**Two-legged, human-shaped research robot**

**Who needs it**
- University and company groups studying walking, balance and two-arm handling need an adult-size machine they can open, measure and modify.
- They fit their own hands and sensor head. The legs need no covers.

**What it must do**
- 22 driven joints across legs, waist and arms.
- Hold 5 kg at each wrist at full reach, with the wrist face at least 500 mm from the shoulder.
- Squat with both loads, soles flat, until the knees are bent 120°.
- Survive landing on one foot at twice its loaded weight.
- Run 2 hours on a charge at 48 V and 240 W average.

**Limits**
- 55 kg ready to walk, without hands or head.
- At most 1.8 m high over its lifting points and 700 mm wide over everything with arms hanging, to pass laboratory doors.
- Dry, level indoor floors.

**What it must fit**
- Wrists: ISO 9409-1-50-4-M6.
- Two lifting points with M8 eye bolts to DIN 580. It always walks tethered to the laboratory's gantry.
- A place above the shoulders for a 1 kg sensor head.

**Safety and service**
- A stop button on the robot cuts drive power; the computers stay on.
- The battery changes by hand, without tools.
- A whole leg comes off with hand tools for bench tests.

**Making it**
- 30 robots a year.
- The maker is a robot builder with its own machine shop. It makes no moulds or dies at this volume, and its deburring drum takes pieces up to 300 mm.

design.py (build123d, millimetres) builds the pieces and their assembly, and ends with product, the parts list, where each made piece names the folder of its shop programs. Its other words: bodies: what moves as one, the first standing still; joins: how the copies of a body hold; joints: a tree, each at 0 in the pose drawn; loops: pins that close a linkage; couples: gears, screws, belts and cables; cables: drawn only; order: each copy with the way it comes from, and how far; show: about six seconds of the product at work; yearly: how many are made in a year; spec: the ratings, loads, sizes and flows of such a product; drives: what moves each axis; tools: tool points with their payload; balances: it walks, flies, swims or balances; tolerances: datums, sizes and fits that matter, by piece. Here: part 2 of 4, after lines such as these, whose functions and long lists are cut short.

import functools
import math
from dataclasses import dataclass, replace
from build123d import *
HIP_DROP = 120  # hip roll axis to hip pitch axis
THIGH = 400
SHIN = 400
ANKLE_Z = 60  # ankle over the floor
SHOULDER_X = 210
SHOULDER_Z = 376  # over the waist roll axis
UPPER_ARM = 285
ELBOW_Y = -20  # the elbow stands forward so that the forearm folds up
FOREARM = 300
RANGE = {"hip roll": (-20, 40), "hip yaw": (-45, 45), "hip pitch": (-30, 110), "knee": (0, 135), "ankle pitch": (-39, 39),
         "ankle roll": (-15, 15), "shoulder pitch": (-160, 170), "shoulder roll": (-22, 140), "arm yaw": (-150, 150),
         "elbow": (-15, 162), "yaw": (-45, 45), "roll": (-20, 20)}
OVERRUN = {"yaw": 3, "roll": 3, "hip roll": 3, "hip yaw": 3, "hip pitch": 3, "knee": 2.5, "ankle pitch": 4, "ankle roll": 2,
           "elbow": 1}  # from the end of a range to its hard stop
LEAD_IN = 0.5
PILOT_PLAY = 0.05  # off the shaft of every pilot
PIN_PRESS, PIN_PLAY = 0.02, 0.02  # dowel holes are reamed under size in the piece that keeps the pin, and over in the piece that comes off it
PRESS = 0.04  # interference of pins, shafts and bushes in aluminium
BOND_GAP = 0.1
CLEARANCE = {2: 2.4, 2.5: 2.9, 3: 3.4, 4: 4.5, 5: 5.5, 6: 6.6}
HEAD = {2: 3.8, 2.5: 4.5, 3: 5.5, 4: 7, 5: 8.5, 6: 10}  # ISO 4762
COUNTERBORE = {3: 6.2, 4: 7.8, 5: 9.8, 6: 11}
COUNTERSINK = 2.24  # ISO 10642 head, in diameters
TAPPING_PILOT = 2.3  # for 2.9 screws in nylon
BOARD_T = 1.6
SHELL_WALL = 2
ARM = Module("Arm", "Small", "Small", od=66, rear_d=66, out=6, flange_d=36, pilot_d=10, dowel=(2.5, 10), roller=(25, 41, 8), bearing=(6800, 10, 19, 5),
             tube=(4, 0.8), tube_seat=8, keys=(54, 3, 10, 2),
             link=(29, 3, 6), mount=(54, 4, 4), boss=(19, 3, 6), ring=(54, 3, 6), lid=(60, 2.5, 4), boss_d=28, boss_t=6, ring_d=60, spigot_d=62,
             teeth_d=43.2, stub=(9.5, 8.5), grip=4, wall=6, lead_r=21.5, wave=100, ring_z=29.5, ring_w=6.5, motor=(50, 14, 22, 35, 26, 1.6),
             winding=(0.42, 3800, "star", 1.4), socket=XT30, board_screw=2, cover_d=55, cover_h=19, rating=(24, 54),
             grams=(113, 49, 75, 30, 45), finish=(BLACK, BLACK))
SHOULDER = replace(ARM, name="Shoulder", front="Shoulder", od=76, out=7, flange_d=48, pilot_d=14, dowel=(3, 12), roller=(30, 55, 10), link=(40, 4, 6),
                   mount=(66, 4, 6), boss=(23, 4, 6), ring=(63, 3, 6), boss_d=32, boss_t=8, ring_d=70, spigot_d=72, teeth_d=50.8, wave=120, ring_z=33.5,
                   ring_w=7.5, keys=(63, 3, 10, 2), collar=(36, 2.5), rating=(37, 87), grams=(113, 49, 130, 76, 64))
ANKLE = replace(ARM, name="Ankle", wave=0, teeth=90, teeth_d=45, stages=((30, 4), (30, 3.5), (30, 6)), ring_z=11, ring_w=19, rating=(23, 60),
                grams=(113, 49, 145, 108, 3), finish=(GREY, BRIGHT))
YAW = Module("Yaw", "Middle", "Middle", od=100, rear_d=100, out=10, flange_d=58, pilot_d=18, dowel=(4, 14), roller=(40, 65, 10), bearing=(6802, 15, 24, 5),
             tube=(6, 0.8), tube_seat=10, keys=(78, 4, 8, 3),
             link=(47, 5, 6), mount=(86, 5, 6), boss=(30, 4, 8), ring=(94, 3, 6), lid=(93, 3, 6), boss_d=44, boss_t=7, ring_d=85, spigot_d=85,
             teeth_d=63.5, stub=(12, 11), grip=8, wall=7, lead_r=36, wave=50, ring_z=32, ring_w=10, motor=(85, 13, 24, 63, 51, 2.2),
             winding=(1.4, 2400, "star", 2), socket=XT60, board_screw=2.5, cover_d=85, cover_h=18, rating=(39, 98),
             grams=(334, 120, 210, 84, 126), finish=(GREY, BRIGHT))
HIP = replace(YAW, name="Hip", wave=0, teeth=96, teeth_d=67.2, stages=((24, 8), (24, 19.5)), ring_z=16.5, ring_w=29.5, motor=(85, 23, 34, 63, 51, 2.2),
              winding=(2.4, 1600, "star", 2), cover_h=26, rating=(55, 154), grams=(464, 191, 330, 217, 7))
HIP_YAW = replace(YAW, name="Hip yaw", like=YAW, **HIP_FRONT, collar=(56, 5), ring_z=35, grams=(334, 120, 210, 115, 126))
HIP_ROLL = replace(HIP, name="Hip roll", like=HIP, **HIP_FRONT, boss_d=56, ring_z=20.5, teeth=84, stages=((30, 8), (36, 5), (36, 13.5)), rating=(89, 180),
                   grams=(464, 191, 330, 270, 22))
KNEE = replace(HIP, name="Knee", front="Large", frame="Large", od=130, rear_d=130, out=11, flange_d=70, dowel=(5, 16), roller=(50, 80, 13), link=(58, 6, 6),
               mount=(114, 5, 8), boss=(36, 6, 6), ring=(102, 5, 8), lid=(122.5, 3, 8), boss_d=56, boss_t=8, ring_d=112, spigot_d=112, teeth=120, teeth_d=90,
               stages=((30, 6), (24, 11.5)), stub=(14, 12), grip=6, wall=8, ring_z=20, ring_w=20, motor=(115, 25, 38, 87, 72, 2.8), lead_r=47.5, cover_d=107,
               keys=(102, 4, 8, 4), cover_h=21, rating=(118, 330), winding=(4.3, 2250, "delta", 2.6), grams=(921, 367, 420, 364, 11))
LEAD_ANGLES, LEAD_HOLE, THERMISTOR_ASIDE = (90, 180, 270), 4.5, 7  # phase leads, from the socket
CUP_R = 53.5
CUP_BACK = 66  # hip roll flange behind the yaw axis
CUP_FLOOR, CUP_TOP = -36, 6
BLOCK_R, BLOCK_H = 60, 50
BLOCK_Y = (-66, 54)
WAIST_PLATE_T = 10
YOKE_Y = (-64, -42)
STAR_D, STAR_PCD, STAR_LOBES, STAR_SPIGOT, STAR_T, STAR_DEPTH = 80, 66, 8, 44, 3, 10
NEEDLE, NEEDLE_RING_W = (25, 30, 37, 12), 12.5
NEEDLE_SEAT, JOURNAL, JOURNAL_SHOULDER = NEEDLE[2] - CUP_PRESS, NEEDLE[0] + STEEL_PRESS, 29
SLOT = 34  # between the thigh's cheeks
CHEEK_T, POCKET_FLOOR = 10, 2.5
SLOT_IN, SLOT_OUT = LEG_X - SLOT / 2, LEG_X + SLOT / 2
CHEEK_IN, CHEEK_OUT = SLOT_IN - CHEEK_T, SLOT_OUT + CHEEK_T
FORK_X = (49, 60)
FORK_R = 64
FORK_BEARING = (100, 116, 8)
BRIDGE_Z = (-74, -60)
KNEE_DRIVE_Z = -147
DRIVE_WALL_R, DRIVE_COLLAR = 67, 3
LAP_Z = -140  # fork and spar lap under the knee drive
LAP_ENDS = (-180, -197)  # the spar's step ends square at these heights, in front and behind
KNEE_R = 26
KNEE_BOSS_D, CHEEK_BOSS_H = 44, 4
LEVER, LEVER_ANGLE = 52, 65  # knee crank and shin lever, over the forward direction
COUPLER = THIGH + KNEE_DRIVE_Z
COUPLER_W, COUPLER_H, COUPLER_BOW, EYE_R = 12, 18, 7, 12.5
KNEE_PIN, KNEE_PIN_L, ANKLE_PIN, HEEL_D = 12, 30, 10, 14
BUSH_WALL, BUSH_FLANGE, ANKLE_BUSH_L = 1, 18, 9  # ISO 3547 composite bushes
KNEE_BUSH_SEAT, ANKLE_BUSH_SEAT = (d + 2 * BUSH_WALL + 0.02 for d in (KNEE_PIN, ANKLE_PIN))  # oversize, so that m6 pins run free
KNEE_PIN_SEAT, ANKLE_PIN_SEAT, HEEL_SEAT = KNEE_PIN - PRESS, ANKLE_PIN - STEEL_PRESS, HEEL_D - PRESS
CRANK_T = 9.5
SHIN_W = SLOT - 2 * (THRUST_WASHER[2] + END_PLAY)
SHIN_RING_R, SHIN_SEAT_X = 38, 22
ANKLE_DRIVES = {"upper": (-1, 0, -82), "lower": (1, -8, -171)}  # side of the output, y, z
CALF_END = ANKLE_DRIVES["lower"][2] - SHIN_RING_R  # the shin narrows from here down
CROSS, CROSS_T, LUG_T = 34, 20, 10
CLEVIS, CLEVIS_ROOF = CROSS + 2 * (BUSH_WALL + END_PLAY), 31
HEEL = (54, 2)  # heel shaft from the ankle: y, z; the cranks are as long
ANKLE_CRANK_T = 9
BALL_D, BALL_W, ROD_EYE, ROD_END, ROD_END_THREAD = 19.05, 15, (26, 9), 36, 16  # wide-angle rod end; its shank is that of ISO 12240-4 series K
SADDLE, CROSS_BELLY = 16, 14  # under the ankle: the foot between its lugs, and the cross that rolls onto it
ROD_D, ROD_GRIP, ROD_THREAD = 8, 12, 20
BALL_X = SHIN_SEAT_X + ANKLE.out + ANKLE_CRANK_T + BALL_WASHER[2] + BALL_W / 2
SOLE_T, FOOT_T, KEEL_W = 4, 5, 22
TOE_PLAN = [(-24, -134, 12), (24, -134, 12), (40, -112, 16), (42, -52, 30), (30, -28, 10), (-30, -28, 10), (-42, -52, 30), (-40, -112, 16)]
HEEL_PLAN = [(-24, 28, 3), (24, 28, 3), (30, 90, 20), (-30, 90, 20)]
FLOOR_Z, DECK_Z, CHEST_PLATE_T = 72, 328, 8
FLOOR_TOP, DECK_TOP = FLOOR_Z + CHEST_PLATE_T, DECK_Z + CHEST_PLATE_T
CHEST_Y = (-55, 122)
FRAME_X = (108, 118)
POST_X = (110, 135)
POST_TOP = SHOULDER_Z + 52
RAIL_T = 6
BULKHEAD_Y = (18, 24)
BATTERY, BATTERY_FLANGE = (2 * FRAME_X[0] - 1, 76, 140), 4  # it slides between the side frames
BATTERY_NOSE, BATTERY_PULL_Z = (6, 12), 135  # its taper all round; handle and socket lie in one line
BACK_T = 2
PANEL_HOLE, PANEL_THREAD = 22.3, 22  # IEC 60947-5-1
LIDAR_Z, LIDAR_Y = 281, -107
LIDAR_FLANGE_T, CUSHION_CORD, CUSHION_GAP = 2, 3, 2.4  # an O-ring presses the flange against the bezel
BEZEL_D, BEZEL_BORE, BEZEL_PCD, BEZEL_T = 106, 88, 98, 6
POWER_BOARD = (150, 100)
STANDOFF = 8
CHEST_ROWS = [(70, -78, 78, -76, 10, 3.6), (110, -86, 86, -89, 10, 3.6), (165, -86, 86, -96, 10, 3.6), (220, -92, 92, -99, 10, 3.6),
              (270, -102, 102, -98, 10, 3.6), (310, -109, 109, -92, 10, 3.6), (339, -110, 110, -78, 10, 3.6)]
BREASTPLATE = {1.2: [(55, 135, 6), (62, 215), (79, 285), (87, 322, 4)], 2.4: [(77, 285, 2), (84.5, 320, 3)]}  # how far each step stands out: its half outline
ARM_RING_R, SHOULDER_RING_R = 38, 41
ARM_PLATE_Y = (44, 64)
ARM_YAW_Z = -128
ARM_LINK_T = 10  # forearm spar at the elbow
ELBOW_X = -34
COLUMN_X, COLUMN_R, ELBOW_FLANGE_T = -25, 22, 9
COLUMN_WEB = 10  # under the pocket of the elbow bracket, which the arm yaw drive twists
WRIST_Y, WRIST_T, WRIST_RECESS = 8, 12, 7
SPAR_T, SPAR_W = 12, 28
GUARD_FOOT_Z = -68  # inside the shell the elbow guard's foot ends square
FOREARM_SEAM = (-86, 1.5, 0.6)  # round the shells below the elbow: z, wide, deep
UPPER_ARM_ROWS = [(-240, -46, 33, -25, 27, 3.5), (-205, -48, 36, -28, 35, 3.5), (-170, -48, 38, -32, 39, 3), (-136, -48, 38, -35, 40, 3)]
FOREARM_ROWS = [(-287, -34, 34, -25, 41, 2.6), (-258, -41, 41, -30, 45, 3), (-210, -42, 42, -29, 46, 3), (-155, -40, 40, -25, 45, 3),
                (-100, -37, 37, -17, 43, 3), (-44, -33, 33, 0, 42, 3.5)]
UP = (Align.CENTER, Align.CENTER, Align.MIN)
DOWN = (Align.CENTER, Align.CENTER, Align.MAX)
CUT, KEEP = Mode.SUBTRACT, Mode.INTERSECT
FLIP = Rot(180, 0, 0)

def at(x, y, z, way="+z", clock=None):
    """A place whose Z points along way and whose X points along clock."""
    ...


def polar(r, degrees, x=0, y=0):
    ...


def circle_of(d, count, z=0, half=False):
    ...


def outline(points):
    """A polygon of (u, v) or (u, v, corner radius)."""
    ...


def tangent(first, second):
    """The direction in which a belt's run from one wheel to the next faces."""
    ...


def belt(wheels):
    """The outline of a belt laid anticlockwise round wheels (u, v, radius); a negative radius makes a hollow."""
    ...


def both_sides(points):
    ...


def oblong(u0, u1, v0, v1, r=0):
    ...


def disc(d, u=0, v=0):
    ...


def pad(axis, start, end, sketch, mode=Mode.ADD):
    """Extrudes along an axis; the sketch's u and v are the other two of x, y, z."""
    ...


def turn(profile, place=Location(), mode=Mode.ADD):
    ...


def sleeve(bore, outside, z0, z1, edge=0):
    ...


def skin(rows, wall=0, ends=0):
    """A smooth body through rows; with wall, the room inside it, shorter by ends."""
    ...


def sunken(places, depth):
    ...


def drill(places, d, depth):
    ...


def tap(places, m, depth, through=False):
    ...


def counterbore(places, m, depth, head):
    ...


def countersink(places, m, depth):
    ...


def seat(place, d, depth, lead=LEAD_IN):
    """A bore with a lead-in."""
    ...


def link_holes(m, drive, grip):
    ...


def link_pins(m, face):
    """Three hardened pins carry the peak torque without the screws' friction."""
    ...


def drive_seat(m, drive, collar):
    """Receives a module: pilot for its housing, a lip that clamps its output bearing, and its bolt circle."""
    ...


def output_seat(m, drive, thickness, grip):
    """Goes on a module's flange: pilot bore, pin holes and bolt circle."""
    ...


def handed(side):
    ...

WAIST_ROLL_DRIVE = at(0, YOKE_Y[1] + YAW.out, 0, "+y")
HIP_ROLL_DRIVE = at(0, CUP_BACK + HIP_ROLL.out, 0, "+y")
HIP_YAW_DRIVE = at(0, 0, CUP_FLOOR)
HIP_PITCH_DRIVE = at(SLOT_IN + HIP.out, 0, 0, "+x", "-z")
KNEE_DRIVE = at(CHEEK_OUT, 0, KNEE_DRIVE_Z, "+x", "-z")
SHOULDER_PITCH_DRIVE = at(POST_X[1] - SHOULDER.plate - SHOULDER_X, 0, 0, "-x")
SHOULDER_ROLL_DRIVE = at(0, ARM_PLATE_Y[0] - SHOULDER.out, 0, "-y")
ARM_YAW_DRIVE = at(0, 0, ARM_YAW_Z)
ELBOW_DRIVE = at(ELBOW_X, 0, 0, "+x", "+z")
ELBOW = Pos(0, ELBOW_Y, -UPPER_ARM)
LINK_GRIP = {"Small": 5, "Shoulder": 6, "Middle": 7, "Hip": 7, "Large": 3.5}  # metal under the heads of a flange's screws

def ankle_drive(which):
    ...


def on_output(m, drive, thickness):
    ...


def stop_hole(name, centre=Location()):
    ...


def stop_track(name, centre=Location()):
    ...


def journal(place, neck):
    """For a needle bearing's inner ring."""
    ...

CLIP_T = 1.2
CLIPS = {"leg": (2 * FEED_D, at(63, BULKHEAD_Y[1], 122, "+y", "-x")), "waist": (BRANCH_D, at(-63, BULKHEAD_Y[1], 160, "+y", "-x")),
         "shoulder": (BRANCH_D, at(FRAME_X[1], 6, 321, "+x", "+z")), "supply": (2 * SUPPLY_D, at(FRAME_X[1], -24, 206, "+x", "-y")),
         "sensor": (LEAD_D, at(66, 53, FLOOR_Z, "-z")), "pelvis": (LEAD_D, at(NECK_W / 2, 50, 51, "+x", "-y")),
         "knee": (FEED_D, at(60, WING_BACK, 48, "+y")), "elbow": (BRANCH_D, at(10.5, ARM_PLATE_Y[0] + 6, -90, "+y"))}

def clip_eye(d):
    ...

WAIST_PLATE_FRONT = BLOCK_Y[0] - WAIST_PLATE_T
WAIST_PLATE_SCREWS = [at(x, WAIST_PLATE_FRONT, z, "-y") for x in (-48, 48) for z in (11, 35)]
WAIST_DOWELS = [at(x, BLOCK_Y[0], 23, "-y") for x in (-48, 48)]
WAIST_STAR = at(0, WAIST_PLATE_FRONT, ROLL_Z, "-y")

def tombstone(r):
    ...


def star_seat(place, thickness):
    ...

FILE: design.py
def make_waist_plate():
    with BuildPart() as plate:
        pad("y", WAIST_PLATE_FRONT, BLOCK_Y[0], tombstone(BLOCK_R + 3))
        fillet(plate.edges().filter_by(Axis.Y).group_by(Axis.Z)[0], 6)
        pad("y", WAIST_PLATE_FRONT + POCKET_FLOOR, BLOCK_Y[0], oblong(-38, 38, 6, 58, 9), CUT)
        for s in (-1, 1):
            pad("y", WAIST_PLATE_FRONT + POCKET_FLOOR, BLOCK_Y[0], oblong(s * 42, s * 58, 46, 122, 7), CUT)
        star_seat(WAIST_STAR, WAIST_PLATE_T)
        counterbore(WAIST_PLATE_SCREWS, 5, WAIST_PLATE_T, 5)
        drill([p * FLIP for p in WAIST_DOWELS], 4.05, 6)
    return plate.part


def star_flange_profile():
    r, spigot, end = NEEDLE_SEAT / 2, (STAR_SPIGOT - PILOT_PLAY) / 2, NEEDLE_RING_W - STAR_DEPTH
    return [(r, -STAR_DEPTH, LEAD_IN), (spigot, -STAR_DEPTH, LEAD_IN), (spigot, 0), (STAR_D / 2, 0), (STAR_D / 2, STAR_T), (24, STAR_T), (24, 7, 1), (20, 7, 1),
            (20, end + 2), (6, end + 2), (6, end + 0.5), (r - 2.5, end + 0.5), (r - 2.5, end), (r, end)]


def make_star_flange():
    """Carries the second bearing of the waist roll axis and of each knee crank."""
    step, lobe = 360 / STAR_LOBES, (STAR_D - STAR_PCD) / 2 - 0.5
    with BuildPart() as star:
        turn(star_flange_profile())
        pad("z", -STAR_DEPTH, 7, belt([w for k in range(STAR_LOBES) for w in ((*polar(STAR_PCD / 2, k * step), lobe), (*polar(37, (k + 0.5) * step), -6))]), KEEP)
        drill(circle_of(STAR_PCD, STAR_LOBES, STAR_T), CLEARANCE[4], STAR_T)
    return star.part


FLOOR_SCREWS = [at(x, y, FLOOR_TOP) for x in (-34, 34) for y in (-28, 0, 28)]


def make_chest_yoke():
    shelf, face, grip = FLOOR_Z - 9, WAIST_ROLL_DRIVE * Pos(0, 0, -YAW.out), LINK_GRIP["Middle"]
    with BuildPart() as yoke:
        pad("y", *YOKE_Y, belt([(0, 0, 36), (45, shelf, 0), (-45, shelf, 0)]))
        pad("z", shelf, FLOOR_Z, outline(both_sides([(45, YOKE_Y[0]), (45, 40, 10)])))
        journal(at(0, YOKE_Y[0], 0, "-y"), YOKE_Y[0] - BLOCK_Y[0])
        pad("z", shelf, FLOOR_Z, oblong(-26, 26, -34, 32, 9), CUT)
        pad("y", *YOKE_Y, outline(both_sides([(31, 39, 7), (36, 57, 7)])), CUT)
        pad("y", YOKE_Y[0], YOKE_Y[1] - grip, disc(57) - disc(32), CUT)
        tap(sunken(FLOOR_SCREWS, CHEST_PLATE_T), 5, 9, through=True)
        seat(face, YAW.pilot_d, 40)
        drill(link_pins(YAW, face), YAW.dowel[0] + PIN_PLAY, grip)
        drill(link_holes(YAW, WAIST_ROLL_DRIVE, grip), CLEARANCE[5], grip)
        stop_hole("roll")
    return yoke.part


# ================================================================ Leg
def make_hip_cup():
    with BuildPart() as cup:
        pad("z", CUP_FLOOR - YAW.plate, CUP_TOP, belt([(0, 0, CUP_R), *both_sides([(28, CUP_BACK - 6, 6)])]))
        pad("y", 53, CUP_BACK, outline(both_sides([(28, 0), (28, 33, 20)])))
        seat(Pos(0, 0, CUP_TOP), YAW.od, CUP_TOP - CUP_FLOOR)
        drive_seat(HIP_YAW, HIP_YAW_DRIVE, 0)
        for angle in (0, 180):  # for the left and the right leg
            stop_track("hip yaw", Rot(0, 0, angle))
        stop_hole("hip roll")
        on_output(HIP_ROLL, HIP_ROLL_DRIVE, 26)
        drill(link_holes(HIP_ROLL, HIP_ROLL_DRIVE, CUP_BACK + CUP_R), COUNTERBORE[5], 20)  # the key reaches the screws through the front wall
    return cup.part


def make_hip_yoke():
    top = HIP_DROP + CUP_FLOOR - YAW.out
    inner, under = SLOT_IN + 1, top - 11
    with BuildPart() as yoke:
        pad("x", inner, 45, belt([(0, 0, CUP_R), *both_sides([(26, top - 6, 6)])]))
        pad("y", -CUP_R, CUP_R, oblong(inner + HIP.plate + 2, 31, -2 * CUP_R, under, 6.5), CUT)
        drill([at(45, 0, 0, "+x")], HIP.od, 45 - inner - HIP.plate)
        seat(at(45, 0, 0, "+x"), HIP.od, 2)
        drive_seat(HIP, HIP_PITCH_DRIVE, 0)
        stop_track("hip pitch")
        on_output(HIP_YAW, Pos(0, 0, HIP_DROP) * HIP_YAW_DRIVE, 16)
        stop_hole("hip yaw", Pos(0, 0, HIP_DROP))
    return yoke.part


# The shin's side outline runs round these wheels, from the knee
LEVER_PIN = polar(LEVER, 180 - LEVER_ANGLE)
LEVER_EYE, SHIN_HUB, SHIN_HOLLOW, SHIN_END = (*LEVER_PIN, EYE_R), (0, 0, 22), (-136, -275, -120), (0, -SHIN, 15)
SHIN_RINGS = [(y, z, SHIN_RING_R) for _, y, z in ANKLE_DRIVES.values()]


def knee_stop(r):
    """A wheel in the thigh that the shin's lever meets past straight, and its calf past folded."""
    straight = tangent(SHIN_HUB, LEVER_EYE) + RANGE["knee"][0] - OVERRUN["knee"]
    folded = tangent(SHIN_RINGS[0], SHIN_HUB) + RANGE["knee"][1] + OVERRUN["knee"]
    return *polar((SHIN_HUB[2] + r) / math.cos(math.radians(folded - straight) / 2), (straight + folded) / 2, 0, -THIGH), r


KNEE_POST = [knee_stop(2), knee_stop(7)]
BRIDGE_MID = sum(BRIDGE_Z) / 2
WEB_Y, WEB_Z = -4, (-318, -222)  # the thigh's web behind the coupler
CHEEK_SCREWS = {"fork": [at(CHEEK_IN, y, BRIDGE_MID, "-x") for y in (-42, -8, 26)],
                "spar": [at(CHEEK_IN, y, z, "-x") for y, z in ((WEB_Y, -229), (WEB_Y, -286), KNEE_POST[1][:2])]}
CHEEK_DOWELS = {"fork": [at(SLOT_IN, -25, BRIDGE_MID, "-x")], "spar": [at(SLOT_IN, WEB_Y, -310, "-x")]}
LAP_DOWELS = [KNEE_DRIVE * Pos(0, s * KNEE.mount[0] / 2, -CHEEK_T / 2) * FLIP for s in (-1, 1)]
LAP_SCREWS = [KNEE_DRIVE * Pos(*polar(KNEE.ring[0] / 2, a), -CHEEK_T) * FLIP for a in (-45, 45)]
KNEE_STAR = at(CHEEK_IN, 0, KNEE_DRIVE_Z, "-x")
KNEE_SEATS = {"spar": at(SLOT_OUT, 0, -THIGH, "-x"), "cheek": at(SLOT_IN, 0, -THIGH, "+x")}
LOWER_THIGH = [(-20, -378, 22), (0, -THIGH, KNEE_R), (54, -352, -40), (94, -275, -80)]
THIGH_POCKET = [(-57, -196, 5.5), (-37, -382, 5.5), (-12, -372, 5.5), (-12, -216, 5.5)]


def cheek_fixing(piece):
    tap(sunken(CHEEK_SCREWS[piece], CHEEK_T), 5, 13)
    drill(CHEEK_DOWELS[piece], 4 - PIN_PRESS, 7)


def knee_seat(place):
    turn(sleeve(0, KNEE_BOSS_D, -CHEEK_T - CHEEK_BOSS_H, -CHEEK_T), place)
    seat(place, NEEDLE_SEAT, NEEDLE_RING_W)
    drill([place], NEEDLE[1] + 1, CHEEK_T + CHEEK_BOSS_H)


def make_thigh_fork(side):
    lap, rim, low = SLOT_OUT + CHEEK_T / 2, CHEEK_OUT + DRIVE_COLLAR, KNEE_DRIVE_Z - 2 * DRIVE_WALL_R
    with BuildPart() as fork:
        pad("x", SLOT_IN, FORK_X[1], belt([(0, 0, FORK_R), (-91, -72, -40), (0, KNEE_DRIVE_Z, DRIVE_WALL_R), (78, -72, -40)]))
        pad("y", -80, 80, outline([(FORK_X[0], 80), (FORK_X[0], BRIDGE_Z[1], 8.5), (SLOT_IN, BRIDGE_Z[1]), (SLOT_IN, BRIDGE_Z[0]), (SLOT_OUT, BRIDGE_Z[0], 8.5),
                                   (SLOT_OUT, LAP_Z), (lap, LAP_Z), (lap, low), (rim, low), (rim, -98, 8.5), (FORK_X[1], -76, 4), (FORK_X[1], 80)]), KEEP)
        drill([KNEE_DRIVE * Pos(0, 0, DRIVE_COLLAR) * FLIP], 2 * DRIVE_WALL_R + 4, FORK_X[1])
        drill([KNEE_DRIVE * Pos(*polar(48, a)) for a in (0, 135, 180, 225)], 12, CHEEK_T)
        pad("y", -12, 80, oblong(-2, 44, -76, -63, 6.2), CUT)
        drive_seat(KNEE, KNEE_DRIVE, DRIVE_COLLAR)
        drill(LAP_DOWELS, 4 - PIN_PRESS, CHEEK_T / 2)
        tap(sunken(LAP_SCREWS, CHEEK_T / 2), 5, CHEEK_T / 2, through=True)
        seat(at(FORK_X[1], 0, 0, "+x"), FORK_BEARING[1] + BOND_GAP, FORK_BEARING[2] + 1)
        drill([at(FORK_X[1], 0, 0, "+x")], FORK_BEARING[1] - 4, 18)
        cheek_fixing("fork")
        handed(side)
    return fork.part


def make_thigh_spar(side):
    with BuildPart() as spar:
        pad("x", SLOT_OUT, CHEEK_OUT, belt([(0, KNEE_DRIVE_Z, DRIVE_WALL_R), *LOWER_THIGH]))
        pad("x", SLOT_OUT, CHEEK_OUT, oblong(-80, 80, LAP_Z - 0.1, 0), CUT)
        pad("x", SLOT_OUT + CHEEK_T / 2, CHEEK_OUT, belt([(0, KNEE_DRIVE_Z, DRIVE_WALL_R + 0.1), (90, KNEE_DRIVE_Z, 0), (0, 0, 0), (-90, KNEE_DRIVE_Z, 0)]), CUT)
        for y, z in zip((-80, 80), LAP_ENDS):
            pad("x", SLOT_OUT + CHEEK_T / 2, CHEEK_OUT, oblong(0, y, z, LAP_Z), CUT)
        pad("x", SLOT_IN, SLOT_OUT, oblong(WEB_Y - 6, WEB_Y + 6, *WEB_Z, 5))
        pad("x", SLOT_IN, SLOT_OUT, belt(KNEE_POST))
        pad("x", SLOT_OUT, CHEEK_OUT - POCKET_FLOOR, outline(THIGH_POCKET), CUT)
        drive_seat(KNEE, KNEE_DRIVE, 0)
        drill([KNEE_DRIVE * Pos(48, 0)], 12, CHEEK_T)
        drill([p * FLIP for p in LAP_DOWELS], 4 + PIN_PLAY, CHEEK_T / 2)
        countersink(LAP_SCREWS, 5, CHEEK_T / 2)
        knee_seat(KNEE_SEATS["spar"])
        cheek_fixing("spar")
        handed(side)
    return spar.part


def make_thigh_cheek(side):
    with BuildPart() as cheek:
        pad("x", CHEEK_IN, SLOT_IN, belt([(0, 0, 42), (-26, KNEE_DRIVE_Z, 40), *LOWER_THIGH, (0, KNEE_DRIVE_Z, 45)]))
        pad("x", CHEEK_IN - CHEEK_BOSS_H, CHEEK_IN, disc(76))
        for pocket in (THIGH_POCKET, [(-44, -35, 5.5), (-48, -58, 5.5), (39, -58, 5.5), (39, -35, 5.5)], [(-7, -191, 5.5), (-7, -218, 5.5), (23, -218, 5.5), (30, -191, 5.5)],
                       [(-51, -76, 5.5), (-62, -142, 40), (-58, -190, 5.5), (-12, -210, 5.5), (-12, -188, 5.5), (-39, -176, 24), (-39, -108, 30), (40, -108, 5.5), (39, -76, 5.5)]):
            pad("x", CHEEK_IN + POCKET_FLOOR, SLOT_IN, outline(pocket), CUT)
        drill([at(CHEEK_IN - CHEEK_BOSS_H, 0, 0, "-x")], 57, CHEEK_T + CHEEK_BOSS_H - LINK_GRIP["Middle"])
        on_output(HIP, HIP_PITCH_DRIVE, LINK_GRIP["Middle"])
        stop_hole("hip pitch")
        star_seat(KNEE_STAR, CHEEK_T)
        knee_seat(KNEE_SEATS["cheek"])
        for piece in CHEEK_SCREWS:
            counterbore(CHEEK_SCREWS[piece], 5, CHEEK_T, 5)
            drill([p * FLIP for p in CHEEK_DOWELS[piece]], 4.05, CHEEK_T)
        handed(side)
    return cheek.part


CRANK_GAP = COUPLER_W + 1
CRANK_WEB_T = 8


def make_knee_crank():
    """Lies on the flange at z = 0, its forked arm along +X; the waist of the second cheek lets the screws by."""
    slot, shoulder = CRANK_T + CRANK_GAP, CHEEK_OUT - KNEE.out - SLOT_IN
    fork = slot + CRANK_WEB_T
    with BuildPart() as crank:
        pad("z", -fork, 0, belt([(0, 0, 15), (25, -17.3, -8.5), (LEVER, 0, EYE_R), (25, 17.3, -8.5)]))
        pad("y", -20, 20, oblong(13, 80, -slot, -CRANK_T, 6.2), CUT)
        pad("z", -CRANK_T, 0, belt([(0, 0, 37), (LEVER, 0, EYE_R)]))
        journal(Pos(0, 0, -fork) * FLIP, shoulder - fork)
        seat(Location(), KNEE.pilot_d, shoulder + NEEDLE_RING_W)
        drill(link_pins(KNEE, Location()), KNEE.dowel[0] + PIN_PLAY, CRANK_T)
        counterbore(link_holes(KNEE, Pos(0, 0, KNEE.out), CRANK_T), 6, CRANK_T, CRANK_T - LINK_GRIP["Large"])
        seat(Pos(LEVER, 0, -fork) * FLIP, KNEE_PIN_SEAT, fork)
    return crank.part


def make_knee_coupler():
    """Bowed forward, to pass the knee shaft when the knee is folded."""
    w, half = COUPLER_W / 2, COUPLER_H / 2
    with BuildPart() as coupler:
        pad("x", -w, w, belt([(0, 0, EYE_R), (-COUPLER_BOW, -35, half), (-COUPLER_BOW, 35 - COUPLER, half), (0, -COUPLER, EYE_R),
                              (half - COUPLER_BOW + 30, 35 - COUPLER, -30), (half - COUPLER_BOW + 30, -35, -30)]))
        for z in (0, -COUPLER):
            seat(at(w, 0, z, "+x"), KNEE_BUSH_SEAT, COUPLER_W)
    return coupler.part


def knee_shaft_profile():
    bore, r, hub, end, w = 9.5, JOURNAL / 2, (NEEDLE[0] + PRESS) / 2, SLOT / 2 + NEEDLE_RING_W, SLOT / 2
    return [(bore, -end, LEAD_IN), (r, -end, LEAD_IN), (r, -w), (hub, 0.5 - w), (hub, w - 0.5), (r, w), (r, end, LEAD_IN), (bore, end, LEAD_IN)]


def make_knee_shaft():
    with BuildPart() as shaft:
        turn(knee_shaft_profile())
    return shaft.part


SHIN_WEB = 4
SHIN_POCKETS = [[(-40, 6, 5.2), (-40, -70, 5.2), (-24, -48, 20), (-24, 6, 5.2)], [(-20, -20, 5.2), (-20, -44, 5.2), (27, -44, 5.2), (22, -20, 5.2), (0, -26, 20)],
                [(-41, -93, 5.2), (-42, -145, 5.2), (-15, -121, 5.2)], [(33, -103, 5.2), (9, -125, 5.2), (28, -150, 5.2)]]  # on both sides
FACETS = [(CALF_END + 3, 56), (CALF_END - 25, 33), (-262, 24), (-300, 25), (-335, 32), (-368, 47)]  # the lower shin's corners: z, |x| + |y|


def make_shin(side):
    w, gap = SHIN_W / 2, CLEVIS / 2
    with BuildPart() as shin:
        pad("x", -40, 40, belt([LEVER_EYE, (-14, -8, 30), SHIN_RINGS[1], SHIN_HOLLOW, SHIN_END, (116, -270, -100), *SHIN_RINGS[::-1], SHIN_HUB]))
        pad("y", -60, 60, outline(both_sides([(gap + LUG_T, -SHIN - 20), (gap + LUG_T, -364, 40), (14, -305, 150), (14, -240, 200), (w, CALF_END - 2), (w, 70)])), KEEP)
        corners = Solid.make_box(200, 200, FACETS[0][0] - FACETS[-1][0] - 2, Plane((-100, -100, FACETS[-1][0] + 1)))
        add(corners.cut(Solid.make_loft([Wire.make_polygon([(*polar(k, a), z) for a in (0, 90, 180, 270)]) for z, k in FACETS])), mode=CUT)
        pad("x", -SLOT / 2, SLOT / 2, disc(30))
        pad("y", -60, 60, oblong(-gap, gap, -SHIN - 30, CLEVIS_ROOF - SHIN, 6.5), CUT)
        for y, z in ((-60, 14), (-15, -20)):  # the coupler's slot
            pad("y", y, 60, oblong(-CRANK_GAP / 2, CRANK_GAP / 2, z, 80, 6.2), CUT)
        for which, (way, y, z) in ANKLE_DRIVES.items():
            pad("x", way * w, way * (SHIN_SEAT_X + ANKLE.plate), disc(2 * SHIN_RING_R - 2, y, z))
            drive_seat(ANKLE, ankle_drive(which), SHIN_SEAT_X + w)
        for s in (-1, 1):
            for pocket in SHIN_POCKETS:
                pad("x", s * SHIN_WEB / 2, s * w, outline(pocket), CUT)
        pad("y", -9, 60, oblong(-8.5, 8.5, -358, CALF_END - 3, 6.2), CUT)  # hollow from behind
        seat(at(SLOT / 2, 0, 0, "+x"), NEEDLE[0], SLOT)
        seat(at(w, *LEVER_PIN, "+x"), KNEE_PIN_SEAT, SHIN_W)
        for x, way in ((gap + LUG_T, "+x"), (-gap - LUG_T, "-x")):
            seat(at(x, 0, -SHIN, way), ANKLE_BUSH_SEAT, LUG_T)
        handed(side)
    return shin.part


ANKLE_CRANK = math.hypot(*HEEL)


def make_ankle_crank():
    with BuildPart() as crank:
        pad("z", -ANKLE_CRANK_T, 0, belt([(0, 0, 20), (ANKLE_CRANK, 0, 9)]))
        on_output(ANKLE, Pos(0, 0, ANKLE.out), ANKLE_CRANK_T)
        tap([Pos(ANKLE_CRANK, 0, 0)], ROD_D, ANKLE_CRANK_T, through=True)
    return crank.part


def rod_span(which):
    _, y, z = ANKLE_DRIVES[which]
    return math.hypot(y, SHIN + z)


def rod_length(which):
    return round(rod_span(which)) - 2 * (ROD_END - ROD_GRIP)


def make_ankle_rod(which):
    with BuildPart() as rod:
        Cylinder(ROD_D / 2, rod_length(which), align=UP)
        chamfer(rod.edges().filter_by(GeomType.CIRCLE), LEAD_IN)
    return rod.part


def make_ankle_cross():
    """The two slopes of its belly are the hard stops of ankle roll: they come down flat on the foot's saddle."""
    a, b, stop = CROSS / 2, 9, math.radians(RANGE["ankle roll"][1] + OVERRUN["ankle roll"])
    slope = [((SADDLE - CROSS_BELLY * math.cos(stop)) / math.sin(stop), -CROSS_BELLY), (a, a * math.tan(stop) - SADDLE / math.cos(stop))]
    with BuildPart() as cross:
        pad("z", -CROSS_BELLY, CROSS_T / 2, outline(both_sides([(b, -a, 1), (b, -b, 5.5), (a, -b, 1), (a, b, 1), (b, b, 5.5), (b, a, 1)])))
        for s in (-1, 1):
            pad("z", -CROSS_BELLY, -CROSS_T / 2, oblong(-a, a, s * b, s * a), CUT)
        pad("y", -a, a, outline(both_sides([*slope, (a, CROSS_T)])), KEEP)
        for place in (at(a, 0, 0, "+x"), at(0, -a, 0, "-y")):
            seat(place, ANKLE_PIN_SEAT, CROSS)
    return cross.part


def heel_shaft_profile():
    end, r = BALL_X - BALL_W / 2, HEEL_D / 2
    return [(0, -end), (r, -end, LEAD_IN), (r, end, LEAD_IN), (0, end)]


HEEL_THREAD = 12


def make_heel_shaft():
    """From ground bar, h6."""
    end = BALL_X - BALL_W / 2
    with BuildPart() as shaft:
        turn(heel_shaft_profile())
        tap([at(0, 0, end), at(0, 0, -end, "-z")], ROD_D, HEEL_THREAD)
    return shaft.part


def toe_stop(height):
    """The point of the foot that meets the shin's front at this height over the ankle, with the toe raised past its range."""
    facing = tangent(SHIN_HOLLOW, SHIN_END) + RANGE["ankle pitch"][1] + OVERRUN["ankle pitch"]
    return polar(height, facing - 90, *polar(SHIN_END[2], facing))

def make_foot():
    """The horn of its front lug and the top of its keel stop it on the shin"""
    under, horn = SOLE_T - ANKLE_Z, toe_stop(CLEVIS_ROOF + 5)
    top, gap, w, lug, front = under + FOOT_T, CLEVIS / 2, KEEL_W / 2, HEEL_D / 2 + 4.5, round(horn[0]) - 2
    with BuildPart() as foot:
        pad("x", -40, 40, outline([
            (-106, under), (-28, under), (-14, -42, 16), (14, -42, 16), (28, under), (92, under), (92, -42), (HEEL[0] + lug, -33, 8.5), (HEEL[0] + lug, HEEL[1] + lug, lug),
            (gap, 11, 1.5), (gap, -SADDLE, 6.5), (-gap, -SADDLE, 6.5), (-gap, 10, 1), (*toe_stop(CLEVIS_ROOF - 3.5), 6.5), horn, (front, horn[1]), (front, -23, 8.5),
            (-92, top, 30), (-106, top)]))
        pad("z", under, 20, outline(both_sides([(34, -106), (34, -90, 20), (w, -33, 20), (w, 54, 8.5), (26, 60, 5), (28, 88, 18)])), KEEP)
        for s in (-1, 1):
            pad("z", -24, 20, oblong(s * w, s * 40, -50, 70), CUT)
        for plan in (TOE_PLAN, HEEL_PLAN):
            pad("z", under, top, outline(plan))
        seat(at(0, front, 0, "-y"), ANKLE_BUSH_SEAT, gap + LUG_T + 2 - front)
        seat(at(w, *HEEL, "+x"), HEEL_SEAT, KEEL_W)
        for window in ([(26, -12, 6.5), (26, -36, 6.5), (37, -47, 6.5), (53, -47, 6.5), (56, -12, 6.5)], [(-27, -27, 6.2), (-71, -48, 6.2), (-33, -48, 6.2)]):
            pad("x", -40, 40, outline(window), CUT)
    return foot.part


def make_sole(plan):
    with BuildPart() as sole:
        pad("z", 0, SOLE_T, outline(plan))
    return sole.part


# ================================================================ Chest
FRAME_MID, POST_MID = sum(FRAME_X) / 2, sum(POST_X) / 2
FRAME_FRONT = -45
FRAME_FEET = [at(FRAME_MID, y, FLOOR_Z, "-z") for y in (-34, 45, 110)]
FRAME_HEADS = [at(FRAME_MID, y, DECK_TOP) for y in (-30, 66, 110)]
POST_SCREWS = [at(127, y, DECK_Z, "-z") for y in (-35, 35)]
POST_DOWELS = [at(127, y, DECK_TOP, "-z") for y in (-46, 46)]
BULKHEAD_SCREWS = [at(FRAME_X[1], sum(BULKHEAD_Y) / 2, z, "+x") for z in (88, 206, 320)]
RAIL_Z = SHOULDER_Z - 11
FRONT_RAIL_SCREWS = [at(x, CHEST_Y[0] - RAIL_T, z, "-y") for x in (-POST_MID, POST_MID) for z in (RAIL_Z - 18, RAIL_Z)]
REAR_RAIL_SCREWS = [Rot(0, 0, 180) * p for p in FRONT_RAIL_SCREWS]
BACK_Y = CHEST_Y[1] + BACK_T
BACK_SCREWS = [at(x, BACK_Y, z, "+y") for x in (-FRAME_MID, FRAME_MID) for z in (236, 304)]
BATTERY_TOP = FLOOR_TOP + BATTERY[2]
BATTERY_SOCKET, BATTERY_SOCKET_SIZE = at(0, BULKHEAD_Y[1], BATTERY_PULL_Z, "+y", "+z"), (16, 24, 30)  # below the pack's middle: it mates one way only
LATCH, LATCH_THREAD, LATCH_PIN, LATCH_STROKE = at(0, 104, FLOOR_TOP - 0.2, "-z"), (10, 17), 5, 5  # index plunger, from the end of its thread
FRAME_WEB, GUIDE_Y, GUIDE_H, GUIDE_PLAY = 2, (56, 106), 8, 0.4  # guides over the pack
GUIDE_SCREWS = [at(FRAME_MID + FRAME_WEB / 2, y, BATTERY_TOP + GUIDE_PLAY + GUIDE_H / 2, "+x") for y in (GUIDE_Y[0] + 12, GUIDE_Y[1] - 12)]
# The brake resistor lies with its whole base under the deck, over the fan and 94 from the pack
RESISTOR, RESISTOR_SIZE, RESISTOR_SCREWS = at(0, 105, DECK_Z, "-z"), (80, 30, 14), [Pos(x, 0, 0) for x in (-45, 45)]
STOP_BUTTON, FAN = at(-55, BACK_Y, 275, "+y"), at(45, BACK_Y, 275, "+y")
FAN_SCREWS = [Pos(x, y, 0) for x in (-25, 25) for y in (-25, 25)]  # 60 mm fan
SHELL_GRIP = 6
SHELL_SCREWS = {z: [at(s * x, CHEST_Y[0], z + CHEST_PLATE_T / 2, "-y") for s in (-1, 1)] for x, z in ((52, FLOOR_Z), (78, DECK_Z))}
LIDAR = at(0, LIDAR_Y, LIDAR_Z, "-y")
LAMP = at(95, -88, 248, "-y")
DISPLAY = at(-24, -100, 186, "-y")
CAMERA = at(0, -92, 108, "-y")
INSETS = {"Status display": (DISPLAY, 44, 52, 32), "Depth camera": (CAMERA, 72, 22, 45)}  # place, width, height, between the screws behind
COMPUTERS = {"Control computer": (at(0, BULKHEAD_Y[0], 150, "-y"), (130, 105, 48)), "Graphics computer": (at(0, BULKHEAD_Y[0], 266, "-y"), (110, 90, 42))}
POWER = at(0, BULKHEAD_Y[1] + STANDOFF, 275, "+y")
POWER_HOLES = [(x, y) for x in (-70, 70) for y in (-45, 0, 45)]
LIMBS = ("right arm", "right knee", "right hip", "waist", "left hip", "left knee", "left arm")
POWER_SOCKETS = {**{limb: (19 * k, -44) for k, limb in enumerate(LIMBS, -3)}, "battery plus": (-39, 42.5), "battery minus": (-57, 42.5), "stop button": (-22, 46),
                 "fan": (-6, 46), "control": (20, 46), "graphics": (54, 46), "resistor": (62, 33), "thermostat": (7, 46), "bus": (50, -7)}  # on the board
FUSE_PEGS = {**{limb: (POWER_SOCKETS[limb][0] + 1.75, -28.1) for limb in LIMBS}, "resistor": (67, 16)}
SERVICE_PLUG, CHARGE_INLET = at(-127, -25, FLOOR_TOP), at(-145, -18, FLOOR_TOP)  # neither takes the other's plug
POWER_PLUGS = {"Service plug": (SERVICE_PLUG, (16, 24, 44), "XT90 anti-spark panel socket with plug, 90 A", 24),
               "Charge inlet": (CHARGE_INLET, (14, 20, 38), "XT60 panel socket with a captive cap, 30 A", 12)}
PLUG_SCREWS = [Pos(0, y, 0) for y in (-17, 17)]


def computer_screws(size):
    return [Pos(x * (size[0] / 2 + 6), y * (size[1] / 2 - 10), 0) for x in (-1, 1) for y in (-1, 1)]


def other_side(place):
    p = Plane(place)
    return Plane(*[(-v.X, v.Y, v.Z) for v in (p.origin, p.x_dir, p.z_dir)]).location


def paired(places):
    return places + [other_side(p) for p in places]


def make_chest_floor():
    (front, back), w = CHEST_Y, FRAME_X[1]
    with BuildPart() as floor:
        pad("z", FLOOR_Z, FLOOR_TOP, outline([(-158, front, 14), (84, front, 6), (w, FRAME_FRONT, 3), (w, back, 3), (-w, back, 3), (-w, 22, 8), (-158, 6, 5)]))
        for s in (-1, 1):  # cable ways and air inlet
            pad("z", FLOOR_Z, FLOOR_TOP, oblong(s * 48, s * 102, -32, 40, 9), CUT)
            pad("z", FLOOR_Z, FLOOR_TOP, oblong(s * 10, s * 98, 66, 113, 9), CUT)
        pad("z", FLOOR_Z, FLOOR_TOP, oblong(-25, 25, -38, 36, 9), CUT)
        countersink(FLOOR_SCREWS, 5, CHEST_PLATE_T)
        drill(paired(FRAME_FEET), CLEARANCE[5], CHEST_PLATE_T)
        for plug in (SERVICE_PLUG, CHARGE_INLET):
            pad("z", FLOOR_Z, FLOOR_TOP, oblong(-5, 5, -11, 11, 4).moved(Pos(plug.position.X, plug.position.Y)), CUT)
            tap([plug * p for p in PLUG_SCREWS], 3, CHEST_PLATE_T, through=True)
        tap(SHELL_SCREWS[FLOOR_Z], 4, 10)
        tap([CLIPS["sensor"][1]], 4, CHEST_PLATE_T, through=True)
        tap([at(0, LATCH.position.Y, FLOOR_TOP)], LATCH_THREAD[0], CHEST_PLATE_T, through=True)
    return floor.part


def make_side_frame():
    """Drawn about its middle plane: one piece for both sides."""
    t, centre = (FRAME_X[1] - FRAME_X[0]) / 2, Pos(-FRAME_MID, 0, 0)
    with BuildPart() as frame:
        pad("x", -t, t, oblong(FRAME_FRONT, CHEST_Y[1], FLOOR_TOP, DECK_Z, 2))
        for z0, z1 in ((96, 201), (211, 312)):
            pad("x", -t, t, oblong(FRAME_FRONT + 7, 48, z0, z1, 9), CUT)
        for s in (-1, 1):
            pad("x", s * FRAME_WEB / 2, s * t, oblong(54, 108, 96, 312, 9), CUT)
        tap([centre * p for p in sunken(FRAME_FEET + FRAME_HEADS, CHEST_PLATE_T)], 5, 10)
        tap([centre * p for p in sunken(BACK_SCREWS, BACK_T) if p.position.X > 0], 4, 9)
        drill([centre * p for p in BULKHEAD_SCREWS + GUIDE_SCREWS], CLEARANCE[3], 2 * t)
        tap([centre * CLIPS[name][1] for name in ("shoulder", "supply")], 4, 2 * t, through=True)
    return frame.part


def make_battery_guide():
    """Keeps the pack from tipping."""
    (y0, y1), z = GUIDE_Y, BATTERY_TOP + GUIDE_PLAY
    with BuildPart() as guide:
        pad("x", FRAME_X[0] - 10, FRAME_MID - FRAME_WEB / 2, outline([(y0, z + 3), (y0 + 8, z), (y1 - 8, z), (y1, z + 3), (y1, z + GUIDE_H), (y0, z + GUIDE_H)]))
        tap(sunken(GUIDE_SCREWS, FRAME_WEB), 3, 7)
    return guide.part


def make_shoulder_deck():
    (front, back), w = CHEST_Y, FRAME_X[1] + 2
    with BuildPart() as deck:
        pad("z", DECK_Z, DECK_TOP, outline(both_sides([(POST_X[1], front, 3), (POST_X[1], -front, 6), (w, 80, 20), (w, back, 3)])))
        pad("z", DECK_Z, DECK_TOP, oblong(-103, 103, -39, 54, 12), CUT)
        pad("z", DECK_Z, DECK_TOP, outline(both_sides([(103, 64, 12), (103, 112, 12), (54, 112, 8), (54, 88, 6)])), CUT)
        tap([RESISTOR * p for p in RESISTOR_SCREWS], 3, CHEST_PLATE_T, through=True)
        drill([p * FLIP for p in paired(POST_DOWELS)], 4 + PIN_PLAY, CHEST_PLATE_T)
        countersink(paired(FRAME_HEADS), 5, CHEST_PLATE_T)
        drill(paired(POST_SCREWS), CLEARANCE[6], CHEST_PLATE_T)
        tap(SHELL_SCREWS[DECK_Z], 4, 10)
    return deck.part


def make_shoulder_post():
    with BuildPart() as post:
        pad("x", *POST_X, outline(both_sides([(-CHEST_Y[0], DECK_TOP), (-CHEST_Y[0], SHOULDER_Z + 18, 30), (24, POST_TOP, 28)])))
        drive_seat(SHOULDER, Pos(SHOULDER_X, 0, SHOULDER_Z) * SHOULDER_PITCH_DRIVE, POST_X[1] - POST_X[0] - SHOULDER.plate)
        for s in (-1, 1):
            pad("x", POST_X[0], POST_X[1] - 3, belt([(s * 46.5, SHOULDER_Z + 1, 5.5), (s * 41, SHOULDER_Z + 21, 5.2)]), CUT)
        tap(sunken(POST_SCREWS, CHEST_PLATE_T), 6, 14)
        drill(POST_DOWELS, 4 - PIN_PRESS, 6)
        tap([p for p in sunken(FRONT_RAIL_SCREWS + REAR_RAIL_SCREWS, RAIL_T) if p.position.X > 0], 4, 10)
        tap([at(POST_MID - 2, 0, POST_TOP)], 8, 18, through=True)  # DIN 580 M8 lifting eye
    return post.part


def rail_holes():
    drill(FRONT_RAIL_SCREWS, CLEARANCE[4], RAIL_T)


def make_front_rail():
    with BuildPart() as rail:
        pad("y", CHEST_Y[0] - RAIL_T, CHEST_Y[0], outline(both_sides([(48, RAIL_Z - 3, 6), (60, RAIL_Z - 25, 4), (POST_X[1], RAIL_Z - 25, 3), (POST_X[1], RAIL_Z + 9, 3)])))
        rail_holes()
    return rail.part


def make_rear_rail():
    """Its raised middle is the seat of the absent head."""
    with BuildPart() as rail:
        pad("y", CHEST_Y[0] - RAIL_T, CHEST_Y[0], outline(both_sides([(POST_X[1], RAIL_Z - 25, 3), (POST_X[1], RAIL_Z + 9, 3), (62, RAIL_Z + 9, 4), (52, RAIL_Z + 35, 5)])))
        for x in (-33, 0, 33):
            pad("y", CHEST_Y[0] - RAIL_T, CHEST_Y[0], oblong(x - 13, x + 13, RAIL_Z + 11, RAIL_Z + 28, 3), CUT)
        rail_holes()
    return rail.part


def make_bulkhead():
    """Carries computers and power board and stiffens the chest"""
    t = BULKHEAD_Y[1] - BULKHEAD_Y[0]
    with BuildPart() as bulkhead:
        pad("y", *BULKHEAD_Y, oblong(-FRAME_X[0], FRAME_X[0], FLOOR_TOP + 1, DECK_Z - 1, 2))
        for s, z0, z1 in ((1, 95, 199), (-1, 95, 199), (1, 213, 313), (-1, 213, 313)):
            pad("y", *BULKHEAD_Y, oblong(s * 77, s * 101, z0, z1, 6), CUT)
        for z0, z1 in ((91, BATTERY_PULL_Z - 6), (BATTERY_PULL_Z + 6, 201), (210, 316)):
            pad("y", *BULKHEAD_Y, oblong(-55, 55, z0, z1, 6), CUT)
        tap([BATTERY_SOCKET * p for p in PLUG_SCREWS], 3, t, through=True)
        tap([*paired([CLIPS["leg"][1]]), CLIPS["waist"][1]], 4, t, through=True)
        tap([place * p for place, size in COMPUTERS.values() for p in computer_screws(size)], 3, t, through=True)
        tap([POWER * Pos(x, y, -STANDOFF) for x, y in POWER_HOLES], 3, t, through=True)
        tap(sunken(paired(BULKHEAD_SCREWS), FRAME_X[1] - FRAME_X[0]), 3, 8)
    return bulkhead.part


def make_back_panel():
    with BuildPart() as panel:
        pad("y", CHEST_Y[1], BACK_Y, oblong(-FRAME_X[1] - 2, FRAME_X[1] + 2, BATTERY_TOP + 1, DECK_TOP, 4))
        drill(BACK_SCREWS + [FAN * p for p in FAN_SCREWS], CLEARANCE[4], BACK_T)
        drill([STOP_BUTTON], PANEL_HOLE, BACK_T)
        x, _, z = FAN.position
        for step, half in ((-18, 17), (-9, 24), (0, 26), (9, 24), (18, 17)):
            pad("y", CHEST_Y[1], BACK_Y, oblong(x - half, x + half, z + step - 3, z + step + 3, 2.5), CUT)
    return panel.part


def make_chest_shell():
    screws = SHELL_SCREWS[FLOOR_Z] + SHELL_SCREWS[DECK_Z]
    with BuildPart() as shell:
        add(skin(CHEST_ROWS))
        for proud, half in BREASTPLATE.items():
            with BuildPart():
                add(skin(CHEST_ROWS, -proud))
                pad("y", -120, CHEST_Y[0], outline(both_sides(half)), KEEP)
        add(skin(CHEST_ROWS, SHELL_WALL, 15), mode=CUT)
        turn([(40, 0), (BEZEL_D / 2 + 3, 0), (61, -12), (61, -36), (57, -36), (54, -10), (40, -10)], LIDAR)
        drill([LIDAR], 80.8, 30)
        drill([LIDAR], 92.8, LIDAR_FLANGE_T + CUSHION_GAP)
        drill([LIDAR * p for p in circle_of(BEZEL_PCD, 4, half=True)], 1.8, 9)
        with Locations(LAMP):
            Cylinder(18, 36, align=DOWN)
            Cylinder(18, 15, align=UP, mode=CUT)
        drill([LAMP], PANEL_HOLE + 0.3, 4)
        drill(sunken([LAMP], 4), 31, 36)
        for place, w, h, spacing in INSETS.values():
            with Locations(place):
                Box(w + 6, h + 6, 14, align=DOWN)
                Box(w + 0.8, h + 0.8, 20, mode=CUT)
            drill([place], 14, 20)  # for the plug
            drill([place * p for p in circle_of(spacing, 2)], CLEARANCE[3], 14)
        pad("y", CHEST_Y[0], 50, oblong(-150, 150, 0, 400), CUT)
        pad("y", YOKE_Y[0] - 1, 0, oblong(-46, 46, 0, FLOOR_Z + 0.5), CUT)
        drill(sunken(screws, -SHELL_GRIP), CLEARANCE[4], SHELL_GRIP)
        drill(sunken(screws, -50), 8.5, 50 - SHELL_GRIP)
    return shell.part


def bezel_profile():
    return [(BEZEL_BORE / 2, 0), (BEZEL_D / 2, 0), (BEZEL_D / 2, BEZEL_T, 1), (BEZEL_BORE / 2, BEZEL_T, 1.5)]


def make_bezel():
    with BuildPart() as bezel:
        turn(bezel_profile())
        drill(circle_of(BEZEL_PCD, 4, BEZEL_T, half=True), 2.4, BEZEL_T)
        drill(circle_of(BEZEL_PCD, 4, BEZEL_T, half=True), 4.6, 3)
    return bezel.part


def make_power_board():
    with BuildPart() as board:
        Box(*POWER_BOARD, BOARD_T, align=UP)
        drill([Pos(x, y, BOARD_T) for x, y in POWER_HOLES], 3.2, BOARD_T)
        drill([Pos(x, y, BOARD_T) for x, y in FUSE_PEGS.values()], 2.4, BOARD_T)
    return board.part


# ================================================================ Arm
def make_shoulder_bracket():
    x, front, back, r = POST_X[1] + 1 - SHOULDER_X, 31, ARM_PLATE_Y[0] - 1, 27
    with BuildPart() as bracket:
        pad("y", front, back, belt([(x, -r, 0), (-48, -r - 12, -12), (0, 0, SHOULDER_RING_R), (-48, r + 12, -12), (x, r, 0)]))
        pad("x", x, x + 14, belt([(0, 0, r), (back, -r, 0), (back, r, 0)]))
        drive_seat(SHOULDER, SHOULDER_ROLL_DRIVE * Rot(0, 0, 30), back - SHOULDER.plate - front)
        on_output(SHOULDER, SHOULDER_PITCH_DRIVE, 14)
    return bracket.part


SOCKET_SCREWS = [at(x, ARM_PLATE_Y[0] + 6, z, "+y") for x in (-16, 16) for z in (-121, -104)]
SOCKET_DOWELS = [at(x, ARM_PLATE_Y[0], -112.5, "+y") for x in (-17, 17)]  # they take the roll moment


def make_upper_arm_plate():
    (front, back), w = ARM_PLATE_Y, 33
    with BuildPart() as plate:
        pad("y", front, back, outline(both_sides([(w, ARM_YAW_Z - ARM.plate, 6), (w, 36, 20)])))
        pad("y", front + 6, back, outline(both_sides([(24.5, -128, 6.5), (24.5, 30, 18)])), CUT)
        pad("y", front + 4, back, oblong(-18, 18, -80, -32, 6.5), CUT)
        for z in range(-122, 36, 35):  # ribbed flanks, up into the crown
            for s in (-1, 1):
                pad("x", s * (w - 6), s * w, oblong(front + 3, back - 3, z, z + 29, 4.5), CUT)
        on_output(SHOULDER, SHOULDER_ROLL_DRIVE * Rot(0, 0, 90), 6)
        drill(SOCKET_SCREWS, CLEARANCE[4], 6)
        drill([p * FLIP for p in SOCKET_DOWELS], 4 + PIN_PLAY, 6)
        tap([CLIPS["elbow"][1]], 4, 6, through=True)
    return plate.part


def make_arm_socket():
    with BuildPart() as socket:
        pad("z", ARM_YAW_Z - ARM.plate, ARM_YAW_Z + 30, belt([(0, 0, ARM_RING_R - 2), *both_sides([(22, ARM_PLATE_Y[0] - 5, 5)])]))
        drive_seat(ARM, ARM_YAW_DRIVE, 30)
        tap(sunken(SOCKET_SCREWS, 6), 4, 9.5)
        drill(SOCKET_DOWELS, 4 - PIN_PRESS, 6)
    return socket.part


COLUMN_SCREWS = [at(COLUMN_X - COLUMN_WEB, 0, z, "-x") for z in (-170, -220)]


def make_elbow_bracket(side):
    x, top, r = ELBOW_X - ARM.plate, ARM_YAW_Z - ARM.out, COLUMN_R
    with BuildPart() as bracket:
        pad("x", x, COLUMN_X, belt([(r, top, 0), (-r, top, 0), (-r - 7, 45 - UPPER_ARM, -7), (ELBOW_Y, -UPPER_ARM, ARM_RING_R), (r - 20, 30 - UPPER_ARM, 20)]))
        pad("z", top - ELBOW_FLANGE_T, top, belt([(x, r, 0), (x, -r, 0), (0, 0, r)]))
        pad("x", x, COLUMN_X - COLUMN_WEB, oblong(6 - r, r - 6, -238, top - 18, 7), CUT)
        drive_seat(ARM, ELBOW * ELBOW_DRIVE, COLUMN_X - ELBOW_X)
        stop_track("elbow", ELBOW)
        output_seat(ARM, ARM_YAW_DRIVE, ELBOW_FLANGE_T, ELBOW_FLANGE_T)
        drill(COLUMN_SCREWS, CLEARANCE[3], COLUMN_WEB)
        handed(side)
    return bracket.part


def make_upper_arm_shell(side):
    with BuildPart() as shell:
        add(skin(UPPER_ARM_ROWS))
        with BuildPart(mode=CUT):
            add(skin(UPPER_ARM_ROWS, SHELL_WALL, -1))
            drill(COLUMN_SCREWS, 13, 80)  # posts
        pad("x", -60, COLUMN_X, oblong(-60, 60, -300, 0), CUT)
        drill(sunken(COLUMN_SCREWS, COLUMN_WEB), TAPPING_PILOT, 12)
        handed(side)
    return shell.part


WRIST = at(0, WRIST_Y, -FOREARM, "-z")
WRIST_SCREWS = [Pos(0, y, -WRIST_RECESS) for y in (-8, 8)]
FOREARM_SCREWS = [at(SPAR_T / 2, WRIST_Y, z, "+x") for z in (-160, -250)]


def make_forearm_spar(side):
    x, t, end = ELBOW_X - ARM.out, SPAR_T / 2, WRIST_T - FOREARM
    y0, y1 = WRIST_Y - SPAR_W / 2, WRIST_Y + SPAR_W / 2
    with BuildPart() as spar:
        pad("x", x - ARM_LINK_T, t, belt([(0, 0, y1), (y0 - 15, -34, -15), (y0, end, 0), (y1, end, 0)]))
        pad("y", -40, 40, outline([(x, 30), (x - ARM_LINK_T, 30), (x - ARM_LINK_T, -60, 30), (-t, -130, 30), (-t, end), (t, end), (t, -126, 30), (x, -50, 20)]), KEEP)
        pad("x", -t, t, oblong(y0 + 6, y1 - 6, -240, -170, 7.5), CUT)
        on_output(ARM, ELBOW_DRIVE, ARM_LINK_T)
        stop_hole("elbow")
        drill(FOREARM_SCREWS, CLEARANCE[3], SPAR_T)
        tap(sunken([WRIST * p for p in WRIST_SCREWS], WRIST_T - WRIST_RECESS), 5, 12)
        handed(side)
    return spar.part


def make_forearm_shell(side, half):
    """The outer half carries the elbow guard; the inner half lets the spar out."""
    t, (z, wide, deep) = SPAR_T / 2, FOREARM_SEAM
    with BuildPart() as shell:
        add(skin(FOREARM_ROWS))
        with BuildPart(mode=CUT):
            add(skin(FOREARM_ROWS, SHELL_WALL, -1))
            drill(sunken(FOREARM_SCREWS, -50), 11, 50)  # posts
            drill(sunken(FOREARM_SCREWS, SPAR_T), 12, 50)
        with BuildPart(mode=CUT):
            pad("z", z, z + wide, disc(120))
            add(skin(FOREARM_ROWS, deep), mode=CUT)
        if half == "outer":
            pad("x", -60, t, oblong(-60, 60, -320, 0), CUT)
            with BuildPart():
                pad("x", -20, 24, disc(83))
                pad("x", -20, 24, disc(77), CUT)
                pad("x", -20, 24, oblong(-20, 50, 0, 50), KEEP)
                pad("x", -20, 24, oblong(38.5, 41.5, -43, 0))
                pad("x", t, 24, outline([(38.5, 0), (38.5, -76), (43.5, -58), (43.5, -20), (41.5, 0)]))
                with BuildPart(mode=CUT):
                    add(skin(FOREARM_ROWS, SHELL_WALL / 2))
                    pad("z", z, GUARD_FOOT_Z, disc(120), KEEP)
            drill(sunken(FOREARM_SCREWS, -4), CLEARANCE[3], 4)
            drill(sunken(FOREARM_SCREWS, -50), 7, 46)
        else:
            pad("x", t - 0.5, 60, oblong(-60, 60, -320, 0), CUT)
            pad("x", -60, t, oblong(-30, WRIST_Y + SPAR_W / 2 + 1, -94, 0), CUT)
            drill(sunken(FOREARM_SCREWS, SPAR_T), TAPPING_PILOT, 12)
        handed(side)
    return shell.part


def wrist_flange_profile():
    return [(0, -WRIST_T), (31.5, -WRIST_T, LEAD_IN), (31.5, 0, 1), (15.75, 0, LEAD_IN), (15.75, -WRIST_RECESS), (0, -WRIST_RECESS)]


WRIST_DOWEL = Pos(25, 0, 0)


def make_wrist_flange():
    """ISO 9409-1-50-4-M6"""
    with BuildPart() as flange:
        turn(wrist_flange_profile())
        tap(circle_of(50, 4, half=True), 6, WRIST_T, through=True)
        drill([WRIST_DOWEL], 6, WRIST_T)
        countersink(WRIST_SCREWS, 5, WRIST_T)
    return flange.part


# ================================================================ Bought parts
def hexagon(across):
    return outline([polar(across / math.sqrt(3), a) for a in range(0, 360, 60)])


def make_screw(kind, m, length):
    r = m / 2
    head = {"Cap": [(r, 0), (HEAD.get(m, 0) / 2, 0), (HEAD.get(m, 0) / 2, m), (0, m)],
            "Countersunk": [(r, r - COUNTERSINK * r), (COUNTERSINK * r, 0), (0, 0)],
            "Button": [(r, 0), (1.75 * r, 0), (1.75 * r, 0.1 * m), (1.4 * r, 0.38 * m), (0.8 * r, 0.55 * m), (0, 0.55 * m)],
            "Tapping": [(r, 0), (0.95 * m, 0), (0.95 * m, 0.7 * m, 0.3 * m), (0, 0.7 * m)]}[kind]
    with BuildPart() as screw:
        turn([(0, -length), (r, -length), *head])
        pad("z", head[-1][1] - 0.5 * m, head[-1][1], hexagon(0.8 * m if kind == "Cap" else 0.6 * m), CUT)
    return screw.part


def make_pin(d, length, tapped=False):
    with BuildPart() as pin:
        Cylinder(d / 2, length, align=UP)
        chamfer(pin.edges().filter_by(GeomType.CIRCLE), d / 10)
        if tapped:
            drill([Pos(0, 0, length)], 0.6 * d, 1.6 * d)
    return pin.part


def make_nut(bore, across, height):
    with BuildPart() as nut:
        pad("z", 0, height, hexagon(across))
        Hole(bore / 2)
    return nut.part


def make_ankle_bush():
    """Its flange takes the thrust of the cross."""
    bore, r, end = ANKLE_PIN / 2 + 0.02, (ANKLE_BUSH_SEAT + PRESS) / 2, ANKLE_BUSH_L - BUSH_WALL
    with BuildPart() as bush:
        turn([(bore, -BUSH_WALL), (BUSH_FLANGE / 2, -BUSH_WALL), (BUSH_FLANGE / 2, 0), (r, 0), (r, end, 0.4), (bore, end)])
    return bush.part


def make_grommet():
    r = LEAD_HOLE / 2 + 0.1
    with BuildPart() as grommet:
        turn([(1.4, -2.5), (r, -2.5, 0.4), (r, 0), (2.8, 0), (2.8, 0.6), (1.4, 0.6)])
    return grommet.part


def make_clip(d):
    """Its screw is at the origin."""
    x, _, z = clip_eye(d)
    with BuildPart() as clip:
        pad("y", -5, 5, oblong(x, 5, 0, 2 * CLIP_T))
        pad("y", -5, 5, disc(2 * z, x, z))
        pad("y", -5, 5, disc(d, x, z), CUT)
        drill([Pos(0, 0, 2 * CLIP_T)], 4.4, 2 * CLIP_T)
    return clip.part


def make_o_ring(bore, cord):
    with BuildPart() as ring:
        Torus((bore + cord) / 2, cord / 2)
    return ring.part


def make_rod_end():
    """The bolt lies along X, the shank points to +Z."""
    with BuildPart() as body:
        pad("x", -ROD_EYE[1] / 2, ROD_EYE[1] / 2, disc(ROD_EYE[0]))
        turn([(0, 11), (4, 11), (6.25, 19), (6.25, ROD_END), (0, ROD_END)])
        pad("z", ROD_END - 5, ROD_END, hexagon(14))
        drill([Pos(0, 0, ROD_END)], ROD_D, ROD_END_THREAD)
        Sphere(BALL_D / 2 + 0.03, mode=CUT)
    return body.part


def make_rod_end_ball():
    with BuildPart() as ball:
        Sphere(BALL_D / 2)
        Cylinder(BALL_D, BALL_W, mode=KEEP)
        Hole(ROD_D / 2)
    return ball.part
